**Background**

Assembly shops that glue small housings, lenses and circuit boards need a benchtop glue dispensing robot. It lays dots and beads from a syringe. One operator tends it and should never have to wait: while one fixture is being glued, the other is unloaded and loaded. The shop runs the machines itself and pays for their repairs. Its own technicians do the work with hand tools.

**Goals**

- Two work places, each with a dispensing area of at least 150 x 180 mm, at any height from 10 to 110 mm above the surface that carries the fixture.
- Payload of 10 kg at each work place and 5 kg at the dispensing head.
- Horizontal moves at 800 mm/s under full payload. The short vertical move may be slower.
- Repeatability of 0.05 mm at the needle.
- Programs taught at the machine with a hand-held control.
- A stop button that halts all motion, keeps the head from falling and takes the pressure off the glue.
- Any worn or failed unit of the drives and controls replaceable on site.

**Constraints**

- Bench space 700 mm wide, 850 mm deep and 700 mm high, without the hand-held control and its cable. Mass up to 100 kg.
- Supply: 110 or 220 V mains, 350 W rated power, and air at 0.4 to 0.6 MPa through 6 mm tube.
- Fixtures bolt down with M5 screws on a 40 mm grid. Glue comes in 30 ml Luer-lock syringes, 25.4 mm across.
- Indoor use. Glue drips, and operators lean on the base with 150 N. Drips and fingers should be kept out of the drives.
- 200 machines a year, at a middle price. The maker is a sheet-metal and machining shop. It has no moulds, and the volume pays for one simple dedicated tool at most.

## Design

**1. What the brief loads**

At 3 m/s² an axis reaches 800 mm/s in 0.27 s and 107 mm, which suits short hops between dots. I estimate these moving masses with payload:

- Each work table: 12.2 kg, so 37 N to accelerate. Friction and rotor inertia bring it to about 48 N.
- The head, sideways: 11.4 kg, so 34 N, or about 45 N in all.
- The vertical slide: 6.4 kg, so 63 N of weight and 19 N of acceleration, or about 92 N in all.

**2. Two tables under a fixed bridge**

- *One wide table* for both fixtures loses at once, since the operator cannot load a fixture that is moving.
- *A moving bridge* over fixed fixtures carries beam, columns and head, about 25 kg. That asks 75 N before friction, and the bridge sweeps over the operator's hands.
- *A fixed bridge with two independent tables* moves only 12.2 kg at a time, so I take it.

The tables are 200 mm square, with their centres 258 mm apart. The head's 400 mm stroke covers 171 mm of each table's width. The outer 29 mm stays out of reach and serves for clamps. Each table also travels 400 mm. Fully forward, its rear edge stands 168 mm ahead of the needle, so loading hands are clear of it. The other table runs only 58 mm away, though, so a fixed screen of clear polycarbonate, 6 mm thick, stands between the two. It rises 180 mm above the deck, with 26 mm to either table, and ends 28 mm ahead of the syringe's clamp screw. Whether it stands a leaning hand is to be tested. The vertical stroke of 120 mm puts the needle 5 to 125 mm above the table.

**3. One belt drive, used four times**

A screw of 10 mm lead would have to turn at 4,800 rpm for 800 mm/s, where a stepper has little torque left. A 20-tooth HTD 3M pulley moves the belt 60 mm a turn, so 800 rpm is enough and no reducer is needed.

| Axis | Needed | Running force | Motor |
|---|---|---|---|
| Tables | 48 N | 82 N | 1.3 N m |
| Head, sideways | 45 N | 82 N | 1.3 N m |
| Vertical | 92 N | 145 N | 2.3 N m |

Running force is taken as 60% of holding torque over the pulley's 9.55 mm radius. The vertical motor has a 2 N m power-off brake, which holds 209 N against 63 N.

The pulley sits straight on the motor shaft. Belt tension of 100 N acts 21.5 mm from the flange of a table motor and bends the 8 mm shaft with about 55 MPa at its front bearing, some 6 mm behind the flange. Full payload raises the pull to as much as 175 N on the vertical axis. Many catalogue motors allow only 75 N there, so these are ordered for 175 N.

**4. Guides and a frame that comes out square**

The tables and the head run on pairs of 15 mm profile rails, 90 mm apart, with four blocks. The vertical slide has two 12 mm rails. Rails lie against milled shoulders, so nobody has to align them.

Both table beds stand on seats milled in one plane into a 10 mm steel deck plate. At about 21 kg the plate is heavy, but the mass limit allows it, and the weight keeps the machine still on its rubber feet. Dowels carry the alignment from deck to bearers, columns and beam. In each of these joints one dowel of a pair sits in a slot, so that hole distances may stray.

The beam core is where I spend the one dedicated tool, an extrusion die. The hollow section weighs 2.2 kg, where a solid 116 x 30 mm bar of that length weighs 5 kg. Under the head's 112 N at mid-span it bends 0.002 mm. Its twist must be measured.

**5. Crashes and the stop button**

A loaded table at 800 mm/s carries 3.9 J. Two polyurethane bumpers at each end take 3 J apiece. On the vertical axis, metal stops end the bumpers' squeeze with the needle still 0.5 mm above the table.

The stop button closes the brake and vents the syringe at once. The controller ramps the axes down in 0.27 s. A timer cuts the motor supply after 0.45 s, whatever the controller does.

**6. Covers between glue, hands and drives**

Each table stands on two cheeks outside a fixed cover, and the saddle's wings pass under the cover's skirts. Drips therefore land on sheet and not on rails. A hand of 150 N bends a table cover about 1.2 mm with its two bonded steel ribs, 6 mm thick. Without them it would bend about 8 mm and touch the saddle's screw heads, 4.8 mm below. The skirts end 2.5 mm above the saddle's wings. With ribs of 5 mm and skirts 1 mm longer, the bend would be 1.6 mm in a gap of 1.5 mm, and they could just touch. The beam's front cover has room for ribs of 5 mm only. Folded angles carry the deck sheet beside the tables.

Bellows would seal better, but they take up stroke and wear out. I leave narrow slots open instead. Fingers fit in, so the slots need flexible lips, to be tested against a finger and for drag.

**7. Air, electrics and lines**

- Air passes a filter regulator at the rear, the front regulator with its gauge, and a 3/2 valve to the syringe. A venturi on the valve's exhaust sucks the glue back after each dot.
- A 36 V, 350 W supply feeds the motors. A 24 V, 50 W supply feeds everything else.
- Supplies, drivers, board and valves hang from one aluminium plate under the deck, terminals downward.
- Lines to the head rise inside the left column. A drag chain of 48 mm radius inside the beam takes them on.

**8. Making 200 a year without moulds**

- *Sheet steel, 1.2 to 3 mm:* laser and brake. Bends have an inside radius equal to the thickness, except the rolled nose and brow. The coated base pan and column covers get 0.4 mm a side to go into their neighbours.
- *Aluminium 6061:* columns, beds, saddles and tables are milled. Pockets have corners rounded for the cutter.
- *Beam core:* extruded 6063, then milled on its face for the rail seats.
- *Deck plate and bearers:* mild steel, cut, then milled and drilled.
- *Idler pins and jack posts:* turned.
- *Screen:* polycarbonate sheet, milled.
- *Hand-held control:* nylon powder printing, with a resin-printed lens.
- *Bought:* guides, motors, belts, pulleys, drivers, supplies, valves, switches and syringe set.

**9. Assembly**

1. Dowel and screw the deck plate to its bearers.
2. Build the beam on the bench. Fit the left column, the beam, then the right column.
3. Build both table units on the bench, dowel them to the deck, and fit saddles and tables.
4. Fit the head's saddle, the front and top beam covers, the vertical unit, the rear beam cover and the hood.
5. Screw the loaded electrics plate under the deck.
6. Slide the welded shell on from the front and fit both panels. Wire from below and close the pan.
7. Slide the table covers in from the front. Fit tool plate, holder and syringe, then the clear screen and the control's holder.

**10. Repairs**

The belt clamps sit under the saddles, so a belt change starts with taking off the cover over the saddle, the saddle and what it carries: a table, the head or the tool plate. The belt then lifts off together with its idler once the tensioner is slack, the clamp open and the idler's clip out. The sideways belt is tensioned behind the beam's rear cover, with the head in place. The hood lifts off once its screws and its air elbow are out. A motor leaves with its pulley, so its belt comes off first. For the electrics and the table motors the machine is laid on its back, on blocks and with the air filter removed. That takes two people or a hoist, which is the price of a compact base. A slip could crush someone, so a tipping cradle, still to be worked out, must carry the 86 kg.

**11. Check against the brief**

| Target | Verdict |
|---|---|
| Area 150 x 180 mm, height 10 to 110 mm | Met: 171 x 200 mm, 5 to 125 mm |
| Payload 10, 10 and 5 kg | Drive force: met by calculation, with a reserve of at least 1.5 before the drag of the slot lips. Stiffness under an off-centre load: to be tested |
| 800 mm/s horizontally | To be tested: it rests on the motors keeping 60% of their torque at 800 rpm |
| Repeatability 0.05 mm | To be tested. I expect about 0.03 mm; one microstep, at 6,400 a turn, is 0.0094 mm |
| 700 x 850 x 700 mm | Met: 662 x 752 x 616 mm over the control's holder, screw heads, knob, filter and elbow |
| 100 kg | Met: 86 kg |
| 350 W | To be tested. The motor supply alone can deliver 350 W, and both supplies together 400 W before losses. The draw of the hardest cycle must be summed, and the drivers' current set to keep it within 350 W |
| Leaning hand, 150 N | Met by calculation on the base, and to be tested: a table cover gives about 1.2 mm, and its skirts have 2.5 mm to the saddle. The clear screen alone bends 13 to 17 mm, depending on the side pushed, of 26 mm to a table, even if its whole length shares the load; the give of its foot and the deck, and a push at its corner, are still to be calculated, then tested |
| Stop function | To be tested, once the board that holds the timer and the brake's logic has its circuit |
| Repair with hand tools | Missed in part until there is a tipping cradle, since the base must be turned over for the electrics and the table motors. A belt change means taking off a table, the head or the tool plate |
| Drips and fingers kept out | Missed in part: slots up to 15 mm wide stay open |
| Teaching by hand-held control | To be tested |
| M5 grid, syringe and air | Met, but two of the 25 threads in each table are left out |
| 110 or 220 V mains | To be tested: at 110 V and full output the motor supply draws about 6.8 A and the logic supply about 1 A. These 7.8 A would blow a fuse of 6.3 A, so fuse, inlet and mains leads are rated for 10 A. The motor supply's voltage selector sits inside the base: it must be set to the shop's mains before the pan is closed, and the setting marked at the inlet |
| Middle price | Not costed: bought units, machining and sheet work must be priced for 200 a year before release |

One more weak spot: left on a table cover, the hand-held control lies in that table's path. A moving table could throw it or catch a reaching hand, so a holder on the outer side of the left column takes it. Nothing forces the operator to use it.

Open points, none of them drawn yet in the model that follows:

- Holding up release: slot lips, and the circuits and software of both boards, of whose parts the model shows only the hand-held control's socket and display.
- Needed before the first repair: tipping cradle.

design.py (build123d, millimetres) builds the pieces and their assembly, and ends with product, the parts list, where each made piece names the folder of its shop programs. Its other words: bodies: what moves as one, the first standing still; joins: how the copies of a body hold; joints: a tree, each at 0 in the pose drawn; stops: copies that meet at the end of a range; couples: gears, screws, belts and cables; cables: drawn only; order: each copy with the way it comes from, and how far; show: about six seconds of the product at work; carries: the load of its use; yearly: how many are made in a year; spec: the ratings, loads, sizes and flows of such a product; drives: what moves each axis; tools: tool points with their payload. Part 1 of 4:

FILE: design.py
import math
from functools import cache, partial

from build123d import *


# x runs from the centre line, y rearward from the front strip, z up from the bench.
LEFT, RIGHT, FRONT, REAR, DOWN, UP = (-1, 0, 0), (1, 0, 0), (0, -1, 0), (0, 1, 0), (0, 0, -1), (0, 0, 1)
SIDES = (-1, 1)
PITCH = {3: 0.5, 4: 0.7, 5: 0.8, 6: 1.0, 8: 1.25}  # ISO metric coarse
TAP_DRILL = {3: 2.5, 4: 3.3, 5: 4.2, 6: 5.0, 8: 6.8}
CLEARANCE = {3: 3.4, 4: 4.5, 5: 5.5, 6: 6.6, 8: 9.0}
COUNTERBORE = {3: (6.5, 3.5), 4: (8.0, 4.5), 5: (10.0, 5.5)}  # diameter, depth
CLINCH = {3: (4.2, 6.3, 1.5), 4: (5.4, 7.9, 2)}  # self-clinching nuts: hole, body, height
LEAD_IN, WASHER_T, COUNTERSINK = 0.3, 0.8, 2.24  # an ISO 10642 head is 2.24 diameters across
SLOT_PLAY, SLOT_FLOAT = 0.02, 1  # a dowel's room across its slot and along it


def grid(xs, ys, zs):
    """All points of a pattern; each argument is one value or several."""
    many = lambda v: v if isinstance(v, (list, tuple)) else (v,)
    return [(x, y, z) for x in many(xs) for y in many(ys) for z in many(zs)]


def pair(half, about=0):
    return about - half, about + half


def row(count, pitch, about=0):
    return [about + (i - (count - 1) / 2) * pitch for i in range(count)]


# Base
HALF_W, DEPTH, DECK_Z = 310, 600, 120
PAN_T, SHELL_T, COVER_T, SEAM = 2, 1.5, 1.2, 0.2
COAT_GAP = 0.4  # a side, where a folded and powder-coated piece goes into another
FOOT_D, FOOT_H, FOOT_Y = 36, 14, (80, 547)
FLOOR_Z, INNER_Y = FOOT_H + PAN_T, DEPTH - SHELL_T
NOSE_Y, NOSE_R, NOSE_Z, SLOPE = 7, 15, 48, 15
PANEL_Z, PANEL_H = 79, 62
PANEL_SCREWS = (row(3, 303), pair(25.5))
SIDE_SCREWS = ((110, 423), 32)
GAUGE_X, REGULATOR_X, STOP_X, START_X = -208, -147, -93, -57
ROCKER_AT, SOCKET_AT, SOCKET_SCREW, BEZEL = (240, 0, 30.5), (5, 0, 35), 20.5, (49, 16)
DECK_BUTTONS, LAMP_AT = grid(286, (72, 117), DECK_Z), (284, 141, DECK_Z)
SCREEN_Y, SCREEN_TOP, SCREEN_T, SCREEN_FOOT_X, SCREEN_SCREWS = (25, 340), 300, 6, 15, (row(4, 90, 182.5), DECK_Z + 15)  # it ends ahead of the head's path

# Bridge
COLUMN_W, BRIDGE_Y, BRIDGE_TOP, BEAM_UNDER, COLUMN_R = 35, 495, 469, 338, 20
INNER_X, BEAM_Z = HALF_W - COLUMN_W, (BRIDGE_TOP + BEAM_UNDER) / 2
DUCT_DEEP, DUCT_LIP = 16, 6
DUCT_SCREW_X, DUCT_SCREW_Z = 8.5, (147, 328)

# Frame under the shell
BEARER_T, BEARER_H, BEARER_Y, DECK_T, DECK_SEAT = 12, 65, 20, 10, 1
BEARER_X, BEARER_TOP = INNER_X - BEARER_T / 2, FLOOR_Z + BEARER_H
PAN_SCREW_Y, DECK_SCREW_Y, DECK_DOWEL_Y, REAR_SCREW_Z = (40, 200, 360, 572), (80, 240, 400, 572), (120, 480), (24, 76)
COLUMN_BOLTS, COLUMN_DOWELS = ((508, 587), (36, 66)), ((521, 574), 51)
RISER_Y, RISER_Z = (BRIDGE_Y + DEPTH) / 2, 54

# Each axis has a frame of its own: x along the travel toward the motor, from mid-stroke; z from the bed's face toward the saddle.
STROKE, Z_STROKE, OVERRUN = 400, 120, 1  # the bumpers stand just beyond the software limits
TABLE_X, Y_MID, TABLE_POSE = 129, 323.5, 20
HEAD_X, CORE_Y = -8, 533
Z_PLATE_Y, Z_MID, Z_POSE = 483, 453, 44

# Belt drive of all four axes, HTD 3M with 20 teeth
TEETH, BELT_PITCH, PULLEY_D, FLANGE_D = 20, 3, 18.34, 23
BELT_W, BELT_BACK, BELT_Z = 15, 1.25, 4
BELT_IN, BELT_OUT = PULLEY_D / 2, PULLEY_D / 2 + BELT_BACK
WHEEL_Z, WHEEL_H, HUB_H = 2.5, 18, 7
BELT_L, Z_BELT_L = 1002, 468  # endless
SPAN, Z_SPAN = ((length - TEETH * BELT_PITCH) / 4 for length in (BELT_L, Z_BELT_L))  # mid-stroke to either wheel
MOTOR_W, MOTOR_BOLT, MOTOR_PILOT, MOTOR_FLANGE, SHAFT_D = 56.4, 47.14 / 2, 38.1, 5, 8  # NEMA 23
MOTOR_L, Z_MOTOR_L, BRAKE_L, SHAFT_L, FLAT_L = 56, 76, 32, 30, 28
BEARING_D, BEARING_BORE, BEARING_W, IDLER_BORE = 13, 5, 4, 11.5  # 695
PIN_FOOT_D, PIN_TOP, CLIP_D, CLIP_T = 7, 22.5, 3.2, 0.6
CLIP_Z = WHEEL_Z + WHEEL_H + 0.05
TONGUE_W, TONGUE_H, TENSION_L, TENSION_H, TENSION_Y, TENSION_HALF, TENSION_SLOT = 14, 6, 20, 7, 19.5, 26, 9.5
TONGUE_X, JACK_Z, X_JACK_Z = (-TENSION_L / 2, 19), BELT_Z + BELT_W / 2, 4
POST_X, POST_D, POST_H, POST_FOOT_D, POST_FOOT = 31, 7, 15, 6, 6.5
CLAMP_TEETH, CLAMP_W, CLAMP_Z, JAW_T = 7, 15, 3, 4.5
CLAMP_L = CLAMP_TEETH * BELT_PITCH
CLAMP_SCREWS, JAW_SCREW_X, JAW_SCREW_Z = (pair(6), 21), pair(4.5), 21
CHANNEL_Y, CHANNEL_Z = 27, 25
SENSOR_Y, FLAG_X, Z_FLAG_X, FLAG_SCREW_Y = -20, -22, 0, -13
HOME_X, Z_HOME_X = STROKE / 2 + FLAG_X + 7, Z_STROKE / 2 + Z_FLAG_X + 7
SENSOR_SCREW_X = (-10, -17)
# Two polyurethane bumpers at each end take a runaway at 800 mm/s with full payload: 4 J in 6 mm on X and Y, where metal is 10 mm off; 2.8 J in 3.5 mm on Z.
BUMPER_D, BUMPER_H, Z_BUMPER_H, Z_SQUEEZE, BUMPER_STUD = 12, 16, 8, 3.5, 8
BUMPERS = (pair(32), 26)

# 15 mm profile guides of X and Y (EG15 series)
RAIL_Y, RAIL_L, RAIL_SEAT, RAIL_SCREW_X = 45, 520, -2, row(9, 60)
BLOCK_X, BLOCK_HOLE, BLOCK_TOP = 26, 13, 22
SADDLE_X, SADDLE_TOP = 48, 30
BLOCK_SCREWS = (pair(BLOCK_X), [y for c in pair(RAIL_Y) for y in pair(BLOCK_HOLE, c)])
END_X, END_T = STROKE / 2 + SADDLE_X + OVERRUN + BUMPER_H, 10

# Y units
BED_T, BED_Y, BED_NOSE = 10, 74, -290
BED_Z = BEARER_TOP + DECK_T - DECK_SEAT + BED_T
BED_SCREWS, BED_DOWELS = ((-240, -30, 180), pair(68)), ((-200, 140), 68)
SUPPORT_Y, SUPPORT_SCREW_Y, FRONT_SUPPORT_X, NOSE_SCREW_X, LEDGE_SCREW_Y = 62, pair(25), -278, -284, 70
Y_COVER_Y, Y_COVER_TOP, Y_COVER_SCREW_Y, LIP_SCREW_Z, SKIRT = 79, 140 - BED_Z, pair(52), 127 - BED_Z, 7.5
LEDGE_Z, REAR_TIE_Z = DECK_Z - SHELL_T - BED_Z, 9
TABLE_W, TABLE_T, TABLE_TOP, TABLE_GRID = 200, 12, 158 - BED_Z, row(5, 40)
RIB_L, RIB_W, RIB_T, BEAM_RIB_T = 512, 16, 6, 5
ANGLE_L, ANGLE_X, ANGLE_Y, ANGLE_FOOT, ANGLE_SCREWS = 520, 6.5, BED_Y + 3, 20, (pair(200), 89)
CHEEK_L, CHEEK_W, CHEEK_Y, CHEEK_SCREW_X = 132, 10, 86, row(3, 59)
CHEEK_DOWEL_X, DOWEL_REACH = 30, 5  # one dowel through each cheek, into the pieces on both sides

# Beam, inside its covers
CORE_HALF, CORE_DEEP, CORE_WEB, CORE_GAP = 58, 30, 7, 30
CORE_SCREWS, CORE_DOWELS = [(s * y, -7) for s in SIDES for y in (35, 53)], [(s * 44, -7) for s in SIDES]
END_HALF = (BRIDGE_TOP - BEAM_UNDER) / 2 - COVER_T
END_BOLTS = [(s * 47, z) for s in SIDES for z in (29, -57)]  # clear of rails and core, for a straight driver
END_DOWELS = [(0, 24), (0, -56)]
COVER_SCREW_X = pair(END_X + END_T / 2)
FRONT_COVER_Y, TOP_COVER_Y, REAR_COVER_Y = 505, (522, 555), 590
SADDLE_SLOT, HANGER_SLOT = (501.5, 513), (567, 582)
TRAY_X, TRAY_Z, TRAY_SCREWS = (-60, 250), 346, ((-30, 90, 210), 360)
CHAIN_Y, CHAIN_R, CHAIN_H, CHAIN_W, CHAIN_FIXED_X, CHAIN_MOUTH = 583, 48, 15, 22, -20, 16
HANGER_X, HANGER_Y, HANGER_SCREWS, CHAIN_END_X, DROP_X, DROP_Y = (-54, -4), 569, ((-46, -12), 558), -14, -43, 576
DROP_SLOT = (29, 15)
HANGER_Z = TRAY_Z + SHELL_T + 2 * CHAIN_R

# Head
SPACER_L, SPACER_T, SPACER_Z, SPACER_SCREW, SPACER_DOWEL = 80, 10, 72.5, 23, 13
HOOD_X, HOOD_FRONT, HOOD_REAR, HOOD_LOW, HOOD_STEP, HOOD_TOP, HOOD_R = 62, 441, 606, 323, 481, 603, 22
HOOD_SLOT, HOOD_SLOT_TOP = (447.5, 456.5), 538
HOOD_SCREW_X, HOOD_SCREW_Y, HOOD_REAR_SCREWS = pair(28), 469, (pair(14), 494)
Z_PLATE_T, Z_PLATE_HALF, Z_PLATE_TOP, Z_FOOT_T, Z_FOOT_SCREW_Y = 10, 60, 148, 8, pair(55)
Z_BACK_Y, Z_LOW, HOOD_SCREW_Z = Z_PLATE_Y + Z_PLATE_T, HOOD_LOW - Z_MID, HOOD_LOW + Z_FOOT_T / 2
FLOOR_SCREWS = (pair(30), 494)
Z_RAIL_Y, Z_RAIL_L, Z_RAIL_SEAT, Z_RAIL_SCREW_X, Z_BLOCK_HOLE, Z_BLOCK_TOP = 42, 180, -1, row(7, 25), 10, 12  # MGN12H
Z_BLOCK_SCREWS = (pair(Z_BLOCK_HOLE), [y for c in pair(Z_RAIL_Y) for y in pair(Z_BLOCK_HOLE, c)])
Z_SADDLE_X, Z_SADDLE_TOP, WING_T, WING_ROOT, WING_NECK = 30, 34, 6, 59, 19
Z_CHANNEL_Y = 28.5  # as wide as the guide blocks allow, since this saddle reaches down beside the home sensor
Z_STOP_X, Z_STOP_L, Z_STOP_SCREW_X, Z_BUMPER_Z = Z_STROKE / 2 + Z_SADDLE_X + OVERRUN + Z_BUMPER_H, 20, (5, 15), 19
PLATE_HALF, PLATE_Y, PLATE_T, PLATE_LOW, PLATE_TOP = 74, 425, 12, 365, Z_MID + Z_POSE + Z_SADDLE_X
PLATE_SCREW_X, PLATE_SCREW_Z, Z_CHEEK_T = 69, 25, 12
WINDOW_W, WINDOW_Z, MOUNT_X, MOUNT_Z = 72, (391, 466), pair(41.5), row(5, 20, 418)
PORT_THREAD, PORT_BORE, PORT_DROP = 3.5, 2.5, 10.5  # the air passes through the top of the Z plate, between two M5 ports
ELBOW_Y, ELBOW_FOOT = Z_PLATE_Y + Z_PLATE_T / 2, Z_MID + Z_PLATE_TOP

# Syringe (30 ml, Luer lock) and its holder
NEEDLE_Y, NEEDLE_Z = 392, 267
BAR_L, BAR_T, BAR_H = 116, 10, 26
STEM_W, STEM_Y, STEM_LOW, STEM_KNEE, STEM_TOE, RING_T = 26, 408, 297, 322, 417, 8
STEM_TOP = PLATE_LOW - RING_T
STEM_SCREWS, TOE_SCREWS = (pair(8), PLATE_Y - BAR_T / 2), (pair(7), 412.5)
BARREL_D, BARREL_BORE, BARREL_TOP, LUER_D, ADAPTER_TOP = 25.4, 22.6, 405, 10, 431
RING_PLAY, RING_MOUTH, RING_SCREW_DROP, PINCH, BARREL_SCREW_L, COLLAR_SCREW_L = 0.2, 2, 4.5, 0.4, 6, 8

# Teach pendant, from the middle of its plug end
PENDANT_AT = (-HALF_W - 1, RISER_Y, 220)  # upright in its holder on the left column
REST_W, REST_LIP, REST_SLOT, REST_SCREWS = 88, 40, 36, (pair(30, RISER_Y), PENDANT_AT[2] - 14)
PENDANT_CABLE_D = 6  # the ferrites clip tight on it
GRIP_X, CROWN_X, NECK_Y, SHOULDER_Y, LENS_Y, PENDANT_L = 41, 60, 86, 114, 130, 188
PENDANT_H, PENDANT_SPLIT, PENDANT_WALL, PENDANT_EDGE = 34, 15, 2.5, 5
PENDANT_BOSSES = [(s * x, y) for s in SIDES for x, y in ((30, 26), (30, 92), (46, 142), (45, 171))]
PENDANT_BOARD_Z, BOARD_T, KEYPAD_Y, TAIL_Y, DISPLAY_Y, SOCKET_PEG_Y = 7.2, 1.6, 68, 106, 157, 10.9

# D-sub connectors to IEC 60807-3. Shell: width of the mating face, distance between the 4-40 screw locks
SHELL_E, SHELL_A = (16.4, 25), (24.7, 33.3)
LOCK_D, LOCK_PITCH, LOCK_H, MATED = 2.84, 0.635, 4.8, 6.3  # mated flanges stand 6.3 apart

# Electrics and pneumatics hang from a plate under the deck, with all terminals toward the base pan
DRAWER_T, DRAWER_Y, DRAWER_SCREWS, VENT_AT = 4, (62, 490), (pair(120), (72, 270, 478)), (150, 105)
BAY_Z = BEARER_TOP - DRAWER_T
MOTOR_SUPPLY_AT, MOTOR_SUPPLY_SIZE, MOTOR_SUPPLY_HOLES = (196, 378), (115, 215), (pair(25), pair(75))
LOGIC_SUPPLY_AT, LOGIC_SUPPLY_SIZE, LOGIC_SUPPLY_HOLES = (82, 345), (82, 99), (0, pair(27.5))
DRIVERS_AT, DRIVER_HOLES = {"X": (-170, 335), "Z": (-35, 335), "Y1": (-170, 425), "Y2": (-35, 425)}, (pair(56), 0)
MAINS_STRIP_AT, DC_STRIP_AT, STRIP_HOLES = (190, 185), (-40, 245), (pair(36), 0)
RELAY_AT, RELAY_HOLES = (228, 232), (pair(22), 0)
BOARD_AT, BOARD_SIZE, BOARD_HOLES, STANDOFF_H = (-30, 135), (160, 100), (row(3, 75), pair(45)), 12
BOARD_PLUGS = {"Y2 driver": (-60, 41), "Z driver": (-41, 41), "Y1 driver": (-22, 41), "X driver": (15, 41), "I/O": (40, 41), "fan": (62, 41),
               "X home": (-70, 29), "Z home": (-70, 20), "Y1 home": (-70, 11), "Y2 home": (-70, 2), "Z brake": (-70, -8), "valve": (-70, -17), "vacuum": (-70, -26),
               "stop": (-60, -41), "start": (-48, -41), "table 1": (-36, -41), "table 2": (-24, -41), "lamp": (-12, -41), "36 V": (15, -41), "pendant": (38, -41), "USB": (57, -41),
               "coil plus": (68.75, 26), "coil minus": (71.25, 26), "24 V": (68, 10), "0 V": (71.96, 10)}
VALVE_AT, VACUUM_VALVE_AT, VALVE_HOLES = (-150, 150), (-200, 190), (pair(13), 0)
EJECTOR_AT, EJECTOR_HOLES = (-155, 240), (pair(11), 0)
TEE_AT, TEE_HOLES, LOCK_WASHER_T, STUD_FLANGE = (-244, 130), (10, 0), 0.5, 0.8
EARTH_STUDS, PAN_STUD = ((95, 60), 440), (80, 530, FOOT_H)  # in the plate: one for the inlet, one for the bonding wires
EARTH_STUD_L = 16  # it takes six ring lugs under washer and nut
SHELL_STUD, REAR_STUD, PANEL_STUD_X = (195, SHELL_T, 30), (240, INNER_Y, 30), -116
INLET_AT, FAN_AT, IO_AT, USB_AT = (205, DEPTH, 50), (0, DEPTH, 49), (65, DEPTH, 60), (-65, DEPTH, 60)
AIR_AT, THROTTLE_AT = (-180, DEPTH, 65), (-205, DEPTH, 32)
INLET_SCREW, FAN_SCREW, USB_SCREW = 20, 25, 15
FILTER_AT, FILTER_SCREWS, BRACKET_T = (-252, 676, 112), (pair(10), 96), 3  # its knob stands beside the left table's path, and 37 beyond its end


def slope_y(z):
    """Where the shell's leaning nose lies at height z."""
    return NOSE_Y - (DECK_Z - z) * math.tan(math.radians(SLOPE))


PANEL = Pos(0, slope_y(PANEL_Z), PANEL_Z) * Rot(90 - SLOPE, 0, 0)
Y_AXES = {name: Plane((s * TABLE_X, Y_MID, BED_Z), REAR, UP).location for name, s in zip(("Y1", "Y2"), SIDES)}
X_AXIS = Plane((0, CORE_Y, BEAM_Z), LEFT, FRONT).location
Z_AXIS = Plane((HEAD_X, Z_PLATE_Y, Z_MID), UP, FRONT).location
HEAD = Pos(HEAD_X, 0, 0)
PENDANT = Plane(PENDANT_AT, FRONT, LEFT).location


# ---------------------------------------------------------------- features, used inside BuildPart

CUT = Mode.SUBTRACT


def facing(spot, way):
    """A place whose z axis points that way."""
    return Plane(spot, REAR if way[0] else RIGHT, way).location


def block(xs, ys, zs, mode=Mode.ADD):
    with Locations(tuple(sum(span) / 2 for span in (xs, ys, zs))):
        Box(*(abs(b - a) for a, b in (xs, ys, zs)), mode=mode)


def boss(spots, way, d, length, mode=Mode.ADD):
    with Locations(*[facing(spot, way) for spot in spots]):
        Cylinder(d / 2, length, align=(Align.CENTER, Align.CENTER, Align.MIN), mode=mode)


def drill(spots, way, d, depth):
    boss(spots, way, d, depth, CUT)


def tap_blind(spots, way, size, depth):
    drill(spots, way, size, depth)
    drill(spots, way, TAP_DRILL[size], depth + 3 * PITCH[size])


def counterbore(spots, way, size, through):
    drill(spots, way, CLEARANCE[size], through)
    drill(spots, way, *COUNTERBORE[size])


def cone(spots, way, wide, narrow):
    """A 90 degree mouth, from one diameter to another."""
    with Locations(*[facing(spot, way) for spot in spots]):
        Cone(wide / 2, narrow / 2, (wide - narrow) / 2, align=(Align.CENTER, Align.CENTER, Align.MIN), mode=CUT)


def countersink(spots, way, size, through):
    drill(spots, way, CLEARANCE[size], through)
    cone(spots, way, COUNTERSINK * size, CLEARANCE[size])


def dowel_hole(spots, way, d, depth):
    """Blind, and reamed to that depth."""
    drill(spots, way, d, depth)
    drill(spots, way, d - 0.2, depth + 2)


def dowel_pair(hole, slot, way, d, depth):
    """A reamed hole for one dowel, and for the other a slot that points at it, so that their distance may stray."""
    drill([hole], way, d, depth)
    with BuildSketch(Plane(slot, Vector(slot) - Vector(hole), way)) as sketch:
        SlotOverall(d + SLOT_FLOAT, d + SLOT_PLAY)
    extrude(sketch.sketch, depth, way, mode=CUT)


def outline(plane, corners):
    """A sketch through corners (a, b) or (a, b, radius)."""
    with BuildSketch(plane) as sketch:
        with BuildLine():
            Polyline([c[:2] for c in corners], close=True)
        make_face()
        for a, b, radius in (c for c in corners if len(c) == 3):
            fillet(sketch.vertices().sort_by_distance((a, b, 0))[0], radius)
    return sketch.sketch


def mirrored(corners):
    """An outline from its half on the positive side of the first coordinate."""
    return [*corners, *[(-c[0], *c[1:]) for c in reversed(corners)]]


SKETCH_PLANES = {"x": (Plane.YZ, 1, RIGHT), "y": (Plane.XZ, -1, REAR), "z": (Plane.XY, 1, UP)}


def prism(axis, span, corners, mode=Mode.ADD):
    """Extrudes an outline along an axis; its corners are in the other two coordinates."""
    plane, sense, way = SKETCH_PLANES[axis]
    extrude(outline(plane.offset(sense * min(span)), corners), abs(span[1] - span[0]), way, mode=mode)


def rounded(spans_a, spans_b, radius):
    (a0, a1), (b0, b1) = spans_a, spans_b
    return [(a0, b0, radius), (a1, b0, radius), (a1, b1, radius), (a0, b1, radius)]


def slots(spots, length, width, depth, angle=0):
    with BuildSketch(Plane.XY.offset(spots[0][2])) as sketch:
        with Locations(*[spot[:2] for spot in spots]):
            SlotOverall(length, width, rotation=angle)
    extrude(sketch.sketch, -depth, mode=CUT)


def turned(corners, mode=Mode.ADD):
    """Revolves corners (radius, z) about z."""
    revolve(outline(Plane.XZ, corners).faces(), Axis.Z, mode=mode)


def hexagon(flats, span, mode=Mode.ADD):
    with BuildSketch(Plane.XY.offset(span[0])) as sketch:
        RegularPolygon(flats / 2, 6, major_radius=False)
    extrude(sketch.sketch, span[1] - span[0], mode=mode)


def folded(line, t):
    """The section of sheet that lies left of a line; bends have an inside radius of t, unless a corner gives one."""
    points = [Vector(*c[:2]) for c in line]
    ways = [(b - a).normalized() for a, b in zip(points, points[1:])]
    near, far = [], []
    for corner, p, before, after in zip(line, points, [ways[0], *ways], [*ways, ways[-1]]):
        mean = before + after
        q = p + Vector(-mean.Y, mean.X) * (t / (1 + before.dot(after)))
        turn, r = before.cross(after).Z, corner[2] if len(corner) == 3 else t
        near.append((p.X, p.Y) if abs(turn) < 1e-9 else (p.X, p.Y, r + t * (turn > 0)))
        far.append((q.X, q.Y) if abs(turn) < 1e-9 else (q.X, q.Y, r + t * (turn < 0)))
    return near + far[::-1]


def moved(place, spots):
    return [tuple((place * Pos(spot)).position) for spot in spots]


def hung(at):
    """The place of a unit that hangs from the plate under the deck."""
    return Pos(*at, BAY_Z) * Rot(0, 180, 0)


def on_drawer(at, holes, height=0):
    """A unit's fixing holes, at a height above its foot."""
    return moved(hung(at), grid(*holes, height))


def d_shell(shell, grow=0):
    """The mating face of a D-sub."""
    half = shell[0] / 2 + grow
    return mirrored([(half - 1, -4 - grow, 2 + grow), (half + 0.3, 4 + grow, 2 + grow)])


def d_sub_window(shell, at, sheet):
    """The cut-out for a D-sub that is mounted from behind."""
    prism("y", sheet, rounded(pair(shell[0] / 2 + 1.3, at[0]), pair(5.5, at[2]), 2), CUT)
    drill(grid(pair(shell[1] / 2, at[0]), sheet[0], at[2]), REAR, 3.2, SHELL_T)


# ---------------------------------------------------------------- base

DRIVER_SCREWS = [spot for at in DRIVERS_AT.values() for spot in on_drawer(at, DRIVER_HOLES)]
SMALL_UNIT_SCREWS = [spot for at, holes in ((MAINS_STRIP_AT, STRIP_HOLES), (DC_STRIP_AT, STRIP_HOLES), (RELAY_AT, RELAY_HOLES), (VALVE_AT, VALVE_HOLES),
                                            (VACUUM_VALVE_AT, VALVE_HOLES), (EJECTOR_AT, EJECTOR_HOLES), (TEE_AT, TEE_HOLES)) for spot in on_drawer(at, holes)]
REAR_SCREWS = grid(pair(BEARER_X), DEPTH, REAR_SCREW_Z) + grid(pair(TABLE_X), DEPTH, BED_Z + REAR_TIE_Z)
NOSE_SCREWS = [spot for axis in Y_AXES.values() for spot in moved(axis, grid(NOSE_SCREW_X, 0, DECK_Z - BED_Z))]
LEDGE_SCREWS = [spot for axis in Y_AXES.values() for spot in moved(axis, grid(END_X + END_T / 2, pair(LEDGE_SCREW_Y), DECK_Z - BED_Z))]
SUPPLY_SCREWS = {4: on_drawer(MOTOR_SUPPLY_AT, MOTOR_SUPPLY_HOLES, -DRAWER_T), 3: on_drawer(LOGIC_SUPPLY_AT, LOGIC_SUPPLY_HOLES, -DRAWER_T)}
ANGLES = [axis * Pos(ANGLE_X, 0, DECK_SEAT - BED_T) * Rot(0, 0, turn) for axis in Y_AXES.values() for turn in (0, 180)]
BRACKET_SCREWS = moved(Pos(FILTER_AT[0], 0, 0), grid(FILTER_SCREWS[0], DEPTH, FILTER_SCREWS[1]))
FAN_SCREWS = grid(pair(FAN_SCREW, FAN_AT[0]), DEPTH, pair(FAN_SCREW, FAN_AT[2]))


def beside(at, half, lift=0):
    """The two screws of a socket in the front strip or the rear panel."""
    return grid(pair(half, at[0]), at[1] + lift, at[2])


PAN_HALF = HALF_W - SHELL_T - COAT_GAP


def make_base_pan():
    """The bottom cover. Its rims begin behind the shell's welded corners, where the shell's sides can spring."""
    rim, rim_front = 42, 50
    with BuildPart() as pan:
        prism("y", (rim_front, BRIDGE_Y - 2), folded([(-PAN_HALF, rim), (-PAN_HALF, FOOT_H), (PAN_HALF, FOOT_H), (PAN_HALF, rim)], PAN_T))
        block(pair(PAN_HALF - 2 * PAN_T - 1), (SHELL_T + COAT_GAP, rim_front), (FOOT_H, FLOOR_Z))
        block(pair(INNER_X), (BRIDGE_Y - 2, INNER_Y - COAT_GAP), (FOOT_H, FLOOR_Z))
        drill(grid(-PAN_HALF, *SIDE_SCREWS), RIGHT, CLINCH[4][0], 2 * PAN_HALF)
        drill(grid(pair(BEARER_X), PAN_SCREW_Y + FOOT_Y, FLOOR_Z), DOWN, CLEARANCE[6], PAN_T)
        drill([PAN_STUD], UP, 4, PAN_T)
        slots(grid(row(12, 12, VENT_AT[0]), VENT_AT[1], FLOOR_Z), 70, 4, PAN_T, 90)  # cooling air comes in here
    return pan.part


def make_drawer_plate():
    """It carries the electrics and the valves, and spreads the heat of drivers and supplies."""
    with BuildPart() as plate:
        prism("z", (BAY_Z, BEARER_TOP), rounded(pair(INNER_X - BEARER_T - 1), DRAWER_Y, 5))
        drill(grid(*DRAWER_SCREWS, BAY_Z), UP, CLEARANCE[4], DRAWER_T)
        drill(DRIVER_SCREWS + SMALL_UNIT_SCREWS, UP, 3, DRAWER_T)
        drill(on_drawer(BOARD_AT, BOARD_HOLES), UP, CLINCH[3][0], DRAWER_T)
        drill(grid(*EARTH_STUDS, BAY_Z), UP, 4, DRAWER_T)
        for size, spots in SUPPLY_SCREWS.items():
            countersink(spots, DOWN, size, DRAWER_T)
    return plate.part


def make_deck_angle():
    """Four of them stand on the deck plate and carry the shell under a leaning hand."""
    with BuildPart() as angle:
        prism("x", pair(ANGLE_L / 2), folded([(ANGLE_Y, LEDGE_Z + BED_T - DECK_SEAT), (ANGLE_Y, 0), (ANGLE_Y + ANGLE_FOOT, 0)], PAN_T))
        drill(grid(*ANGLE_SCREWS, 0), UP, CLEARANCE[4], PAN_T)
    return angle.part


def make_side_bearer():
    outer = BEARER_T / 2
    with BuildPart() as bearer:
        block(pair(outer), (BEARER_Y, INNER_Y), (FLOOR_Z, BEARER_TOP))
        prism("x", pair(outer), rounded(pair(17, RISER_Y), pair(14, RISER_Z), 6), CUT)
        drill(grid(outer, *COLUMN_BOLTS), LEFT, CLEARANCE[8], BEARER_T)
        dowel_pair(*grid(outer, *COLUMN_DOWELS), LEFT, 6, BEARER_T)
        tap_blind(grid(0, PAN_SCREW_Y + FOOT_Y, FLOOR_Z), UP, 6, 12)
        tap_blind(grid(0, DECK_SCREW_Y, BEARER_TOP), DOWN, 6, 12)
        drill(grid(0, DECK_DOWEL_Y, BEARER_TOP), DOWN, 6, 10)
        tap_blind(grid(0, INNER_Y, REAR_SCREW_Z), FRONT, 4, 8)
    return bearer.part


def make_deck_plate():
    """The seats of both Y beds are milled in one plane, with the plate screwed down as it is on its bearers."""
    top = BEARER_TOP + DECK_T
    with BuildPart() as deck:
        prism("z", (BEARER_TOP, top), rounded(pair(INNER_X - SEAM), (60, INNER_Y - 1), 5))
        for x in pair(TABLE_X):
            block(pair(BED_Y + 1, x), (0, DEPTH), (top - DECK_SEAT, top), CUT)
            prism("z", (BEARER_TOP, top), rounded(pair(33, x), (Y_MID + HOME_X - 14, DEPTH + 20), 6), CUT)  # motor and sensor plug hang through here
        drill(grid(*DRAWER_SCREWS, top), DOWN, 4, DECK_T)
        for x in pair(BEARER_X):
            dowel_pair(*grid(x, DECK_DOWEL_Y, top), DOWN, 6, DECK_T)
        for place in ANGLES:
            drill(moved(place, grid(*ANGLE_SCREWS, 0)), DOWN, 4, DECK_T)
        drill(grid(pair(BEARER_X), DECK_SCREW_Y, top), DOWN, CLEARANCE[6], DECK_T)
        for axis in Y_AXES.values():
            drill(moved(axis, grid(*BED_SCREWS, -BED_T) + grid(*BED_DOWELS, -BED_T)), DOWN, 6, DECK_T)
    return deck.part


def make_shell_top():
    sheet = (DECK_Z - SHELL_T, DECK_Z)
    with BuildPart() as top:
        prism("x", pair(HALF_W), folded([(DEPTH, DECK_Z), (NOSE_Y, DECK_Z, NOSE_R - SHELL_T), (slope_y(NOSE_Z), NOSE_Z)], SHELL_T))
        for s in SIDES:
            block((s * (INNER_X - SEAM), s * HALF_W), (BRIDGE_Y - SEAM, DEPTH), sheet, CUT)
            prism("z", sheet, rounded(pair(SUPPORT_Y + 3, s * TABLE_X), (Y_MID - END_X - END_T - 0.5, DEPTH + 10), 2), CUT)
        drill(NOSE_SCREWS + LEDGE_SCREWS, DOWN, CLEARANCE[3], SHELL_T)
        drill(DECK_BUTTONS, DOWN, 19.3, SHELL_T)
        drill([LAMP_AT], DOWN, 8.3, SHELL_T)
        drill(grid(SCREEN_FOOT_X, SCREEN_SCREWS[0], DECK_Z), DOWN, CLINCH[4][0], SHELL_T)
        with BuildSketch(Plane(PANEL)):  # window for the controls, and the panel's screws
            with Locations(((GAUGE_X + START_X) / 2 - 7, -1)):
                RectangleRounded(204, 46, 4)
            with Locations(*grid(*PANEL_SCREWS, 0)):
                Circle(CLINCH[3][0] / 2)
        extrude(amount=-SHELL_T, mode=CUT)
    return top.part


def make_shell_side():
    inset, chin, top = SHELL_T / math.cos(math.radians(SLOPE)), NOSE_Z - SHELL_T, DECK_Z - SHELL_T
    with BuildPart() as side:
        prism("x", pair(SHELL_T / 2), [(0, FOOT_H), (BRIDGE_Y - SEAM, FOOT_H), (BRIDGE_Y - SEAM, top), (slope_y(top) + inset, top, NOSE_R - SHELL_T),
                                       (slope_y(chin) + inset, chin), (0, chin)])
        drill(grid(SHELL_T / 2, *SIDE_SCREWS), LEFT, CLEARANCE[4], SHELL_T)
    return side.part


def make_front_strip():
    with BuildPart() as strip:
        prism("x", pair(HALF_W - SHELL_T), folded([(SHELL_T, FOOT_H), (SHELL_T, NOSE_Z), (-10.5, NOSE_Z)], SHELL_T))
        block(pair(14, ROCKER_AT[0]), (0, SHELL_T), pair(11, ROCKER_AT[2]), CUT)  # 28 x 22 for a KCD4 rocker
        prism("y", (0, SHELL_T), rounded(pair(15.9, SOCKET_AT[0]), pair(6.7, SOCKET_AT[2]), 1), CUT)  # it clears the flange of a D-sub of shell E
        drill(beside(SOCKET_AT, SOCKET_SCREW), REAR, CLINCH[3][0], SHELL_T)
    return strip.part


def make_socket_bezel():
    sheet = (-SHELL_T, 0)
    with BuildPart() as bezel:
        prism("y", sheet, rounded(pair(BEZEL[0] / 2, SOCKET_AT[0]), pair(BEZEL[1] / 2, SOCKET_AT[2]), 1))
        d_sub_window(SHELL_E, SOCKET_AT, sheet)
        drill(beside(SOCKET_AT, SOCKET_SCREW), FRONT, CLEARANCE[3], SHELL_T)
    return bezel.part


def make_control_panel():
    with BuildPart() as panel:
        prism("z", (0, SHELL_T), rounded(pair(HALF_W - 1), pair(PANEL_H / 2), 2))
        drill(grid(*PANEL_SCREWS, 0), UP, CLEARANCE[3], SHELL_T)
        for x, d in ((GAUGE_X, 41), (REGULATOR_X, 30.5), (STOP_X, 16.3), (START_X, 16.3)):
            drill([(x, 0, 0)], UP, d, SHELL_T)
    return panel.part


def make_rear_panel():
    sheet = (INNER_Y, DEPTH)
    with BuildPart() as panel:
        prism("y", sheet, rounded(pair(INNER_X - SEAM), (FOOT_H, DECK_Z - SHELL_T), 1))
        drill(REAR_SCREWS + FAN_SCREWS, FRONT, CLEARANCE[4], SHELL_T)
        for at, half_w, half_h, screw in ((INLET_AT, 14, 16, INLET_SCREW), (USB_AT, 9, 5, USB_SCREW)):
            prism("y", sheet, rounded(pair(half_w, at[0]), pair(half_h, at[2]), 2), CUT)
            drill(beside(at, screw), FRONT, CLINCH[3][0], SHELL_T)
        for x, half in zip(row(7, 7, FAN_AT[0]), (16, 22, 26, 27, 26, 22, 16)):
            prism("y", sheet, rounded(pair(2.2, x), pair(half, FAN_AT[2]), 2), CUT)
        d_sub_window(SHELL_A, IO_AT, sheet)
        drill([AIR_AT, THROTTLE_AT], FRONT, 12.3, SHELL_T)
        drill(BRACKET_SCREWS, FRONT, CLINCH[4][0], SHELL_T)
    return panel.part


def make_filter_bracket():
    x, y, z = FILTER_AT
    with BuildPart() as bracket:
        prism("x", pair(21, x), folded([(y + 22, z + BRACKET_T), (DEPTH, z + BRACKET_T), (DEPTH, FILTER_SCREWS[1] - 9)], BRACKET_T))
        drill([FILTER_AT], UP, 30.5, BRACKET_T)
        drill(BRACKET_SCREWS, REAR, CLEARANCE[4], BRACKET_T)
    return bracket.part


def make_screen_foot():
    face = SCREEN_T / 2
    with BuildPart() as foot:
        prism("y", SCREEN_Y, folded([(face, DECK_Z + 30), (face, DECK_Z), (face + 20, DECK_Z)], PAN_T))
        drill(grid(face, *SCREEN_SCREWS), RIGHT, CLINCH[3][0], PAN_T)
        drill(grid(SCREEN_FOOT_X, SCREEN_SCREWS[0], DECK_Z), UP, CLEARANCE[4], PAN_T)
    return foot.part


def make_screen():
    """It keeps a hand that loads one table out of the other table's path."""
    with BuildPart() as screen:
        prism("x", pair(SCREEN_T / 2), rounded(SCREEN_Y, (DECK_Z + 1, SCREEN_TOP), 10))
        drill(grid(-SCREEN_T / 2, *SCREEN_SCREWS), RIGHT, CLEARANCE[3], SCREEN_T)
    return screen.part


def make_pendant_holder():
    """The plug hangs through its slot, which is open in front to let the cable out."""
    back, y, z = PENDANT_AT
    lip = back - PENDANT_H - 2
    with BuildPart() as holder:
        prism("y", pair(REST_W / 2, y), folded([(-HALF_W, z - 24), (-HALF_W, z), (lip, z), (lip, z + REST_LIP)], PAN_T))
        block((lip - PAN_T, -HALF_W - 6), pair(REST_SLOT / 2, y), (z - PAN_T, z + REST_LIP), CUT)
        drill(grid(-HALF_W, *REST_SCREWS), LEFT, CLEARANCE[4], PAN_T)
    return holder.part


# ---------------------------------------------------------------- columns and beam

def on_column(spots):
    return [(0, CORE_Y - z, BEAM_Z - y) for y, z in spots]


@cache
def make_right_column():
    """x runs outward from the inner face. A duct leads the lines from the base to the beam."""
    front, rear, low, high = BRIDGE_Y + DUCT_LIP, DEPTH - DUCT_LIP, DECK_Z - 8, BEAM_UNDER + 6
    (in0, in1), (out0, out1), r = pair(17, RISER_Y), (548, 582), 5.5
    duct = [(in0, RISER_Z - 14), (in1, RISER_Z - 14), (in1, low), (rear, low), (rear, high), (out1, high), (out1, 378), (out0, 378),
            (out0, high), (front, high), (front, low), (in0, low)]
    with BuildPart() as column:
        prism("y", (BRIDGE_Y, DEPTH), [(0, FLOOR_Z), (COLUMN_W, FLOOR_Z), (COLUMN_W, BRIDGE_TOP, COLUMN_R), (0, BRIDGE_TOP)])
        prism("x", (0, DUCT_DEEP), [(*corner, r) for corner in duct], CUT)
        drill(grid(DUCT_SCREW_X, BRIDGE_Y, DUCT_SCREW_Z), REAR, CLEARANCE[3], DEPTH - BRIDGE_Y)
        tap_blind(grid(0, *COLUMN_BOLTS), RIGHT, 8, 20)
        tap_blind(on_column(END_BOLTS), RIGHT, 6, 12)
        dowel_hole(grid(0, *COLUMN_DOWELS) + on_column(END_DOWELS), RIGHT, 6, 12)
    return column.part


def make_left_column():
    with BuildPart() as column:
        mirror(make_right_column(), Plane.YZ)
        tap_blind(grid(-COLUMN_W, *REST_SCREWS), RIGHT, 4, 8)  # for the pendant's holder
    return column.part


def make_column_cover():
    front, rear, leg = BRIDGE_Y + DUCT_LIP + COAT_GAP, DEPTH - DUCT_LIP - COAT_GAP, 14
    with BuildPart() as cover:
        prism("z", (DECK_Z + COAT_GAP, BEAM_UNDER - COAT_GAP), folded([(leg, rear), (0, rear), (0, front), (leg, front)], SHELL_T))
        drill(grid(DUCT_SCREW_X, BRIDGE_Y, DUCT_SCREW_Z), REAR, CLINCH[3][0], DEPTH - BRIDGE_Y)
    return cover.part


def drive_seats(span, home, t):
    """What each bed has for its motor, tension block, jack post and home sensor."""
    drill([(span, 0, 0)], DOWN, MOTOR_PILOT + 0.1, t)
    drill(grid(pair(MOTOR_BOLT, span), pair(MOTOR_BOLT), 0) + grid(-span, pair(TENSION_Y), 0), DOWN, 4, t)
    prism("z", (-t, 0), rounded((TONGUE_X[0] - 6 - span, TONGUE_X[1] + 6 - span), pair(TONGUE_W / 2 + 0.1), 3.5), CUT)
    drill([(POST_X - span, 0, 0)], DOWN, POST_FOOT_D, t)
    drill([(home + x, SENSOR_Y, 0) for x in SENSOR_SCREW_X], DOWN, 3, t)
    drill([(home, SENSOR_Y, 0)], DOWN, 11, t)


def core_section(stock=0):
    """Outline and the two cavities of the beam. The extrusion has stock on its face, where the rails' seats and shoulders are milled."""
    land, seat = RAIL_Y - 7.5 + stock, RAIL_SEAT + stock
    rim = mirrored([(land, stock), (land, seat), (CORE_HALF, seat), (CORE_HALF, -CORE_DEEP, 2), (CORE_GAP, -CORE_DEEP, 2), (CORE_GAP, -CORE_WEB, 1)])
    return rim, [rounded((s * (CORE_GAP + 5), s * (CORE_HALF - 5)), (5 - CORE_DEEP, -12), 2) for s in SIDES]


def make_beam_core():
    rim, cavities = core_section()
    with BuildPart() as core:
        prism("x", pair(END_X), rim)
        for cavity in cavities:
            prism("x", pair(END_X), cavity, CUT)
        drill(grid(RAIL_SCREW_X, pair(RAIL_Y), RAIL_SEAT), DOWN, 4, 12)
        drive_seats(SPAN, HOME_X, CORE_WEB)
        for s in SIDES:
            tap_blind([(s * END_X, y, z) for y, z in CORE_SCREWS], (-s, 0, 0), 5, 13)
            drill([(s * END_X, y, z) for y, z in CORE_DOWELS], (-s, 0, 0), 4, 10)
        drill([(-x, BEAM_Z - TRAY_SCREWS[1], -CORE_DEEP) for x in TRAY_SCREWS[0]], UP, 4, 6)
    return core.part


def make_beam_end():
    with BuildPart() as plate:
        prism("x", (0, END_T), rounded(pair(END_HALF), (CORE_Y - DEPTH + 2, CORE_Y - BRIDGE_Y - 2), 2))
        for y in pair(40):  # way for the lines; the plate serves at either end
            prism("x", (0, END_T), rounded(pair(12, y), (-50, -31), 3.5), CUT)
        counterbore([(END_T, *spot) for spot in CORE_SCREWS], LEFT, 5, END_T)
        drill([(0, *spot) for spot in END_BOLTS], RIGHT, CLEARANCE[6], END_T)
        for d, spots in ((6, END_DOWELS), (4, CORE_DOWELS)):
            dowel_pair(*[(0, *spot) for spot in spots], RIGHT, d, END_T)
        drill(grid(0, *BUMPERS), RIGHT, 4, END_T)
        for s in SIDES:
            tap_blind([(END_T / 2, s * END_HALF, CORE_Y - y) for y in (FRONT_COVER_Y, *TOP_COVER_Y, REAR_COVER_Y)], (0, -s, 0), 3, 8)
    return plate.part


def make_beam_front_cover():
    """Its slots end 25 beyond the saddle's ears at full stroke, so that they shear no finger."""
    edge = SADDLE_SLOT[1] - 0.5
    with BuildPart() as cover:
        prism("x", pair(INNER_X - SEAM), folded([(edge, BRIDGE_TOP), (BRIDGE_Y, BRIDGE_TOP), (BRIDGE_Y, BEAM_UNDER), (edge, BEAM_UNDER)], COVER_T))
        prism("z", (BEAM_UNDER, BRIDGE_TOP), rounded(pair(END_X), (SADDLE_SLOT[0], edge + 5), 1), CUT)
        drill(grid(COVER_SCREW_X, FRONT_COVER_Y, BEAM_UNDER), UP, CLEARANCE[3], BRIDGE_TOP - BEAM_UNDER)
    return cover.part


def make_beam_top_cover():
    with BuildPart() as cover:
        prism("x", pair(END_X - 1), folded([(HANGER_SLOT[0], BRIDGE_TOP - 8), (HANGER_SLOT[0], BRIDGE_TOP), (SADDLE_SLOT[1], BRIDGE_TOP)], COVER_T))
        block(pair(INNER_X - SEAM), (SADDLE_SLOT[1], HANGER_SLOT[0] - 4), (BRIDGE_TOP - COVER_T, BRIDGE_TOP))
        drill(grid(COVER_SCREW_X, TOP_COVER_Y, BRIDGE_TOP), DOWN, CLEARANCE[3], COVER_T)
    return cover.part


REAR_COVER_UNDER = grid(COVER_SCREW_X, (*TOP_COVER_Y, REAR_COVER_Y), BEAM_UNDER)


def make_beam_rear_cover():
    with BuildPart() as cover:
        prism("x", pair(INNER_X - SEAM), folded([(SADDLE_SLOT[1], BEAM_UNDER), (DEPTH, BEAM_UNDER), (DEPTH, BRIDGE_TOP), (HANGER_SLOT[1], BRIDGE_TOP)], COVER_T))
        drill(grid(COVER_SCREW_X, REAR_COVER_Y, BRIDGE_TOP), DOWN, CLEARANCE[3], COVER_T)
        drill(REAR_COVER_UNDER, UP, CLEARANCE[3], COVER_T)
    return cover.part


def make_chain_tray():
    back = CORE_Y + CORE_DEEP
    with BuildPart() as tray:
        prism("x", TRAY_X, folded([(back, TRAY_SCREWS[1] + 8), (back, TRAY_Z), (DEPTH - 4, TRAY_Z)], SHELL_T))
        drill(grid(TRAY_SCREWS[0], back, TRAY_SCREWS[1]), REAR, CLEARANCE[4], SHELL_T)
        drill(grid(CHAIN_FIXED_X, pair(4, CHAIN_Y), TRAY_Z), UP, CLINCH[3][0], SHELL_T)
    return tray.part


def saddle_seats(flag_x, top, channel_y=CHANNEL_Y):
    """The channel under each saddle, which passes over the wheels, and the holes for belt clamp and home flag."""
    block(pair(100), pair(channel_y), (0, CHANNEL_Z), CUT)
    drill(grid(*CLAMP_SCREWS, top), DOWN, CLEARANCE[4], top - CHANNEL_Z)
    drill(grid(pair(4, flag_x), FLAG_SCREW_Y, top), DOWN, 3, top - CHANNEL_Z)


def make_x_saddle():
    ear, tip, body = SPACER_L / 2, SPACER_Z + SPACER_T / 2, 63
    with BuildPart() as saddle:
        prism("z", (BLOCK_TOP, SADDLE_TOP), mirrored([(ear, -tip, 1), (ear, -body, 5.5), (SADDLE_X, -body, 2), (SADDLE_X, body, 2), (ear, body, 5.5), (ear, tip, 1)]))
        saddle_seats(FLAG_X, SADDLE_TOP)
        drill(grid(*BLOCK_SCREWS, SADDLE_TOP), DOWN, CLEARANCE[4], SADDLE_TOP)
        drill(grid((*pair(SPACER_SCREW), SPACER_DOWEL), pair(SPACER_Z), SADDLE_TOP), DOWN, 5, SADDLE_TOP)
    return saddle.part


def make_head_spacer():
    with BuildPart() as spacer:
        block(pair(SPACER_L / 2), pair(SPACER_T / 2), (0, SPACER_T))
        drill(grid(pair(SPACER_SCREW), 0, 0), UP, CLEARANCE[5], SPACER_T)
        drill([(SPACER_DOWEL, 0, 0)], UP, 5, SPACER_T)
    return spacer.part


# ---------------------------------------------------------------- Y units

def make_y_bed():
    with BuildPart() as bed:
        prism("z", (-BED_T, 0), rounded((BED_NOSE, END_X + END_T), pair(BED_Y), 2))
        for s in SIDES:  # rail seats with their shoulders
            block((BED_NOSE, END_X + END_T), (s * (RAIL_Y - 7.5), s * BED_Y), (RAIL_SEAT, 0), CUT)
        drill(grid(RAIL_SCREW_X, pair(RAIL_Y), 0), DOWN, 4, BED_T)
        drive_seats(SPAN, HOME_X, BED_T)
        drill(grid(*BED_SCREWS, 0), DOWN, CLEARANCE[6], BED_T)
        dowel_pair(*grid(*BED_DOWELS, 0), DOWN, 6, BED_T)
        counterbore(grid((FRONT_SUPPORT_X, END_X + END_T / 2), SUPPORT_SCREW_Y, -BED_T), UP, 4, BED_T)
    return bed.part


def make_y_front_support():
    face, top = -END_X - END_T, Y_COVER_TOP - COVER_T
    with BuildPart() as support:
        prism("y", pair(SUPPORT_Y), [(BED_NOSE, 0), (-END_X, 0), (-END_X, top), (face + 1.5, top), (face + 1.5, top - 1.5), (face, top - 1.5), (face, LEDGE_Z), (BED_NOSE, LEDGE_Z)])
        for y in pair(RAIL_Y):  # the cover's ribs slide through here
            block((BED_NOSE, -END_X), pair(RIB_W / 2 + 1, y), (top - RIB_T - 1, top), CUT)
        tap_blind(grid(FRONT_SUPPORT_X, SUPPORT_SCREW_Y, 0), UP, 4, 10)
        tap_blind([(NOSE_SCREW_X, 0, LEDGE_Z)], DOWN, 3, 8)
        drill(grid(face, Y_COVER_SCREW_Y, LIP_SCREW_Z), RIGHT, 3, END_T)
        drill(grid(face, *BUMPERS), RIGHT, 4, END_T)
    return support.part


def make_y_rear_support():
    middle, top = END_X + END_T / 2, Y_COVER_TOP - COVER_T
    with BuildPart() as support:
        prism("x", (END_X, END_X + END_T), mirrored([(BED_Y, 0), (BED_Y, LEDGE_Z), (SUPPORT_Y - 3, LEDGE_Z, 5.5), (SUPPORT_Y - 3, top)]))
        tap_blind(grid(middle, SUPPORT_SCREW_Y, 0), UP, 4, 10)
        tap_blind(grid(middle, Y_COVER_SCREW_Y, top) + grid(middle, pair(LEDGE_SCREW_Y), LEDGE_Z), DOWN, 3, 8)
        drill([(END_X, 0, REAR_TIE_Z), *grid(END_X, *BUMPERS)], RIGHT, 4, END_T)
    return support.part


def table_dowels(z):
    return [(s * CHEEK_DOWEL_X, s * CHEEK_Y, z) for s in SIDES]


def make_y_saddle():
    wing, edge, root = CHEEK_L / 2, CHEEK_Y + CHEEK_W / 2, Y_COVER_Y - 1
    with BuildPart() as saddle:
        prism("z", (BLOCK_TOP, SADDLE_TOP), mirrored([(wing, -edge), (wing, -root, 1), (SADDLE_X, -root, 5.5), (SADDLE_X, root, 5.5), (wing, root, 1), (wing, edge)]))
        saddle_seats(FLAG_X, SADDLE_TOP)
        drill(grid(*BLOCK_SCREWS, SADDLE_TOP), DOWN, CLEARANCE[4], SADDLE_TOP)
        drill(grid(CHEEK_SCREW_X, pair(CHEEK_Y), SADDLE_TOP) + table_dowels(SADDLE_TOP), DOWN, 4, SADDLE_TOP)
    return saddle.part


def make_table_cheek():
    with BuildPart() as cheek:
        block(pair(CHEEK_L / 2), pair(CHEEK_W / 2), (SADDLE_TOP, TABLE_TOP - TABLE_T))
        drill(grid(CHEEK_SCREW_X, 0, 0), UP, CLEARANCE[4], TABLE_TOP)
        drill([(CHEEK_DOWEL_X, 0, 0)], UP, 4, TABLE_TOP)
    return cheek.part


def make_table():
    with BuildPart() as table:
        prism("z", (TABLE_TOP - TABLE_T, TABLE_TOP), rounded(pair(TABLE_W / 2), pair(TABLE_W / 2), 3))
        fixture_holes = [(x, y, z) for x, y, z in grid(TABLE_GRID, TABLE_GRID, TABLE_TOP) if x or abs(y) < TABLE_GRID[-1]]
        drill(fixture_holes, DOWN, 5, TABLE_T)  # M5 on a 40 grid
        counterbore(grid(CHEEK_SCREW_X, pair(CHEEK_Y), TABLE_TOP), DOWN, 4, TABLE_T)
        dowel_hole(table_dowels(TABLE_TOP - TABLE_T), UP, 4, DOWEL_REACH + 0.5)
    return table.part

def make_y_cover():
    lip, top = -END_X - END_T - COVER_T, Y_COVER_TOP
    with BuildPart() as cover:
        prism("x", (lip + 3, DEPTH - Y_MID), folded([(Y_COVER_Y, top - SKIRT), (Y_COVER_Y, top), (-Y_COVER_Y, top), (-Y_COVER_Y, top - SKIRT)], COVER_T))
        prism("y", pair(Y_COVER_Y - 3), folded([(lip + 10, top), (lip, top), (lip, DECK_Z + 1 - BED_Z)], COVER_T))
        drill(grid(lip, Y_COVER_SCREW_Y, LIP_SCREW_Z), RIGHT, CLEARANCE[3], COVER_T)
        drill(grid(END_X + END_T / 2, Y_COVER_SCREW_Y, top), DOWN, CLEARANCE[3], COVER_T)
    return cover.part


def make_cover_rib(t=RIB_T):
    """Two are bonded into each Y cover, between the saddle's screw heads."""
    with BuildPart() as rib:
        block(pair(RIB_L / 2), pair(RIB_W / 2), (-t, 0))
    return rib.part


def make_beam_rib():
    """Two are bonded into the beam's front cover, where the saddle leaves less room."""
    return make_cover_rib(BEAM_RIB_T)


# ---------------------------------------------------------------- pieces of the belt drives

def make_tension_block():
    """Its tongue runs in a slot of the bed. The jack screw pushes on a lug between the belt's strands, in line with their pull, and two screws lock it."""
    relief, floor = FLANGE_D / 2 + 1.5, WHEEL_Z - 0.5
    with BuildPart() as body:
        prism("x", TONGUE_X, mirrored([(TONGUE_W / 2, -TONGUE_H), (TONGUE_W / 2, 0), (TENSION_HALF, 0), (TENSION_HALF, floor)]))
        for s in SIDES:
            block(pair(TENSION_L / 2), (s * relief, s * TENSION_HALF), (floor, TENSION_H))
        block((relief, TONGUE_X[1]), pair(POST_D / 2), (floor, POST_H))
        slots(grid(0, pair(TENSION_Y), TENSION_H), TENSION_SLOT, CLEARANCE[4], TENSION_H)
        drill([(0, 0, -TONGUE_H)], UP, PIN_FOOT_D, TONGUE_H + WHEEL_Z)
    return body.part


def make_x_tension_block():
    """It lies behind the beam's web, so that the X belt is tensioned from the rear with the head in place. Its long heel keeps it from tipping."""
    back = -CORE_WEB - TENSION_H
    with BuildPart() as body:
        block((-TENSION_L, TONGUE_X[1]), pair(TENSION_HALF), (back, -CORE_WEB))
        block(TONGUE_X, pair(TONGUE_W / 2), (-CORE_WEB, WHEEL_Z - 0.5))
        slots(grid(0, pair(TENSION_Y), -CORE_WEB), TENSION_SLOT, CLEARANCE[4], TENSION_H)
        drill([(0, 0, back)], UP, PIN_FOOT_D, WHEEL_Z - back)
    return body.part


def idler_pin_profile():
    foot, seat, groove, c = PIN_FOOT_D / 2 + 0.015, BEARING_BORE / 2, CLIP_D / 2, LEAD_IN
    return [(0, -TONGUE_H), (foot - c, -TONGUE_H), (foot, 2 * c - TONGUE_H), (foot, WHEEL_Z), (seat, WHEEL_Z), (seat, CLIP_Z - 0.15), (groove, CLIP_Z - 0.15),
            (groove, CLIP_Z + CLIP_T + 0.05), (seat, CLIP_Z + CLIP_T + 0.05), (seat, PIN_TOP - c), (seat - c, PIN_TOP), (0, PIN_TOP)]


def make_idler_pin():
    with BuildPart() as pin:
        turned(idler_pin_profile())
    return pin.part


def jack_post_profile():
    foot, head, c = POST_FOOT_D / 2 + 0.015, POST_D / 2, LEAD_IN
    return [(0, -POST_FOOT), (foot - c, -POST_FOOT), (foot, 2 * c - POST_FOOT), (foot, 0), (head, 0), (head, POST_H), (0, POST_H)]


def make_jack_post():
    with BuildPart() as post:
        turned(jack_post_profile())
        drill(grid(-POST_D / 2, 0, (X_JACK_Z, JACK_Z)), RIGHT, 3, POST_D)  # X takes the lower thread
    return post.part


def make_belt_clamp():
    with BuildPart() as clamp:
        block(pair(CLAMP_L / 2), (BELT_OUT, BELT_OUT + CLAMP_W), (CLAMP_Z, CHANNEL_Z))
        tap_blind(grid(*CLAMP_SCREWS, CHANNEL_Z), DOWN, 4, 9)
        tap_blind(grid(JAW_SCREW_X, BELT_OUT, JAW_SCREW_Z), REAR, 3, 5)
    return clamp.part


GROOVES, GROOVE_W, GROOVE_DEEP = row(CLAMP_TEETH, BELT_PITCH), 1.9, 1.2  # for HTD 3M teeth


def make_clamp_jaw():
    """It rocks on its heel, so that the screws squeeze the belt's teeth into the grooves."""
    heel, end = CHANNEL_Z - 1.5, BELT_Z + BELT_W + 1
    with BuildPart() as jaw:
        prism("x", pair(CLAMP_L / 2), [(BELT_IN - JAW_T, CLAMP_Z), (BELT_IN, CLAMP_Z), (BELT_IN, heel), (BELT_OUT, heel), (BELT_OUT, CHANNEL_Z), (BELT_IN - JAW_T, CHANNEL_Z)])
        block(pair(CLAMP_L / 2), (BELT_IN - GROOVE_DEEP, BELT_IN), (end - 2.5, heel), CUT)
        for x in GROOVES:
            block(pair(GROOVE_W / 2, x), (BELT_IN - GROOVE_DEEP, BELT_IN), (CLAMP_Z, end), CUT)
        drill(grid(JAW_SCREW_X, BELT_IN, JAW_SCREW_Z), FRONT, CLEARANCE[3], JAW_T)
    return jaw.part


def make_home_flag():
    blade = SENSOR_Y - COVER_T / 2
    with BuildPart() as flag:
        prism("x", pair(8.5), folded([(FLAG_SCREW_Y + 5, CHANNEL_Z), (blade, CHANNEL_Z), (blade, 13)], COVER_T))
        drill(grid(pair(4), FLAG_SCREW_Y, CHANNEL_Z), DOWN, CLEARANCE[3], COVER_T)
    return flag.part


# ---------------------------------------------------------------- head

SPACER_X = pair(SPACER_Z, BEAM_Z - Z_MID)
Z_STOP_SCREWS = grid([s * (Z_STOP_X + x) for s in SIDES for x in Z_STOP_SCREW_X], pair(Z_RAIL_Y), -Z_PLATE_T)
AIR_PORTS = [((Z_PLATE_TOP, 0, -Z_PLATE_T / 2), LEFT), ((Z_PLATE_TOP - PORT_DROP, 0, -Z_PLATE_T), UP)]
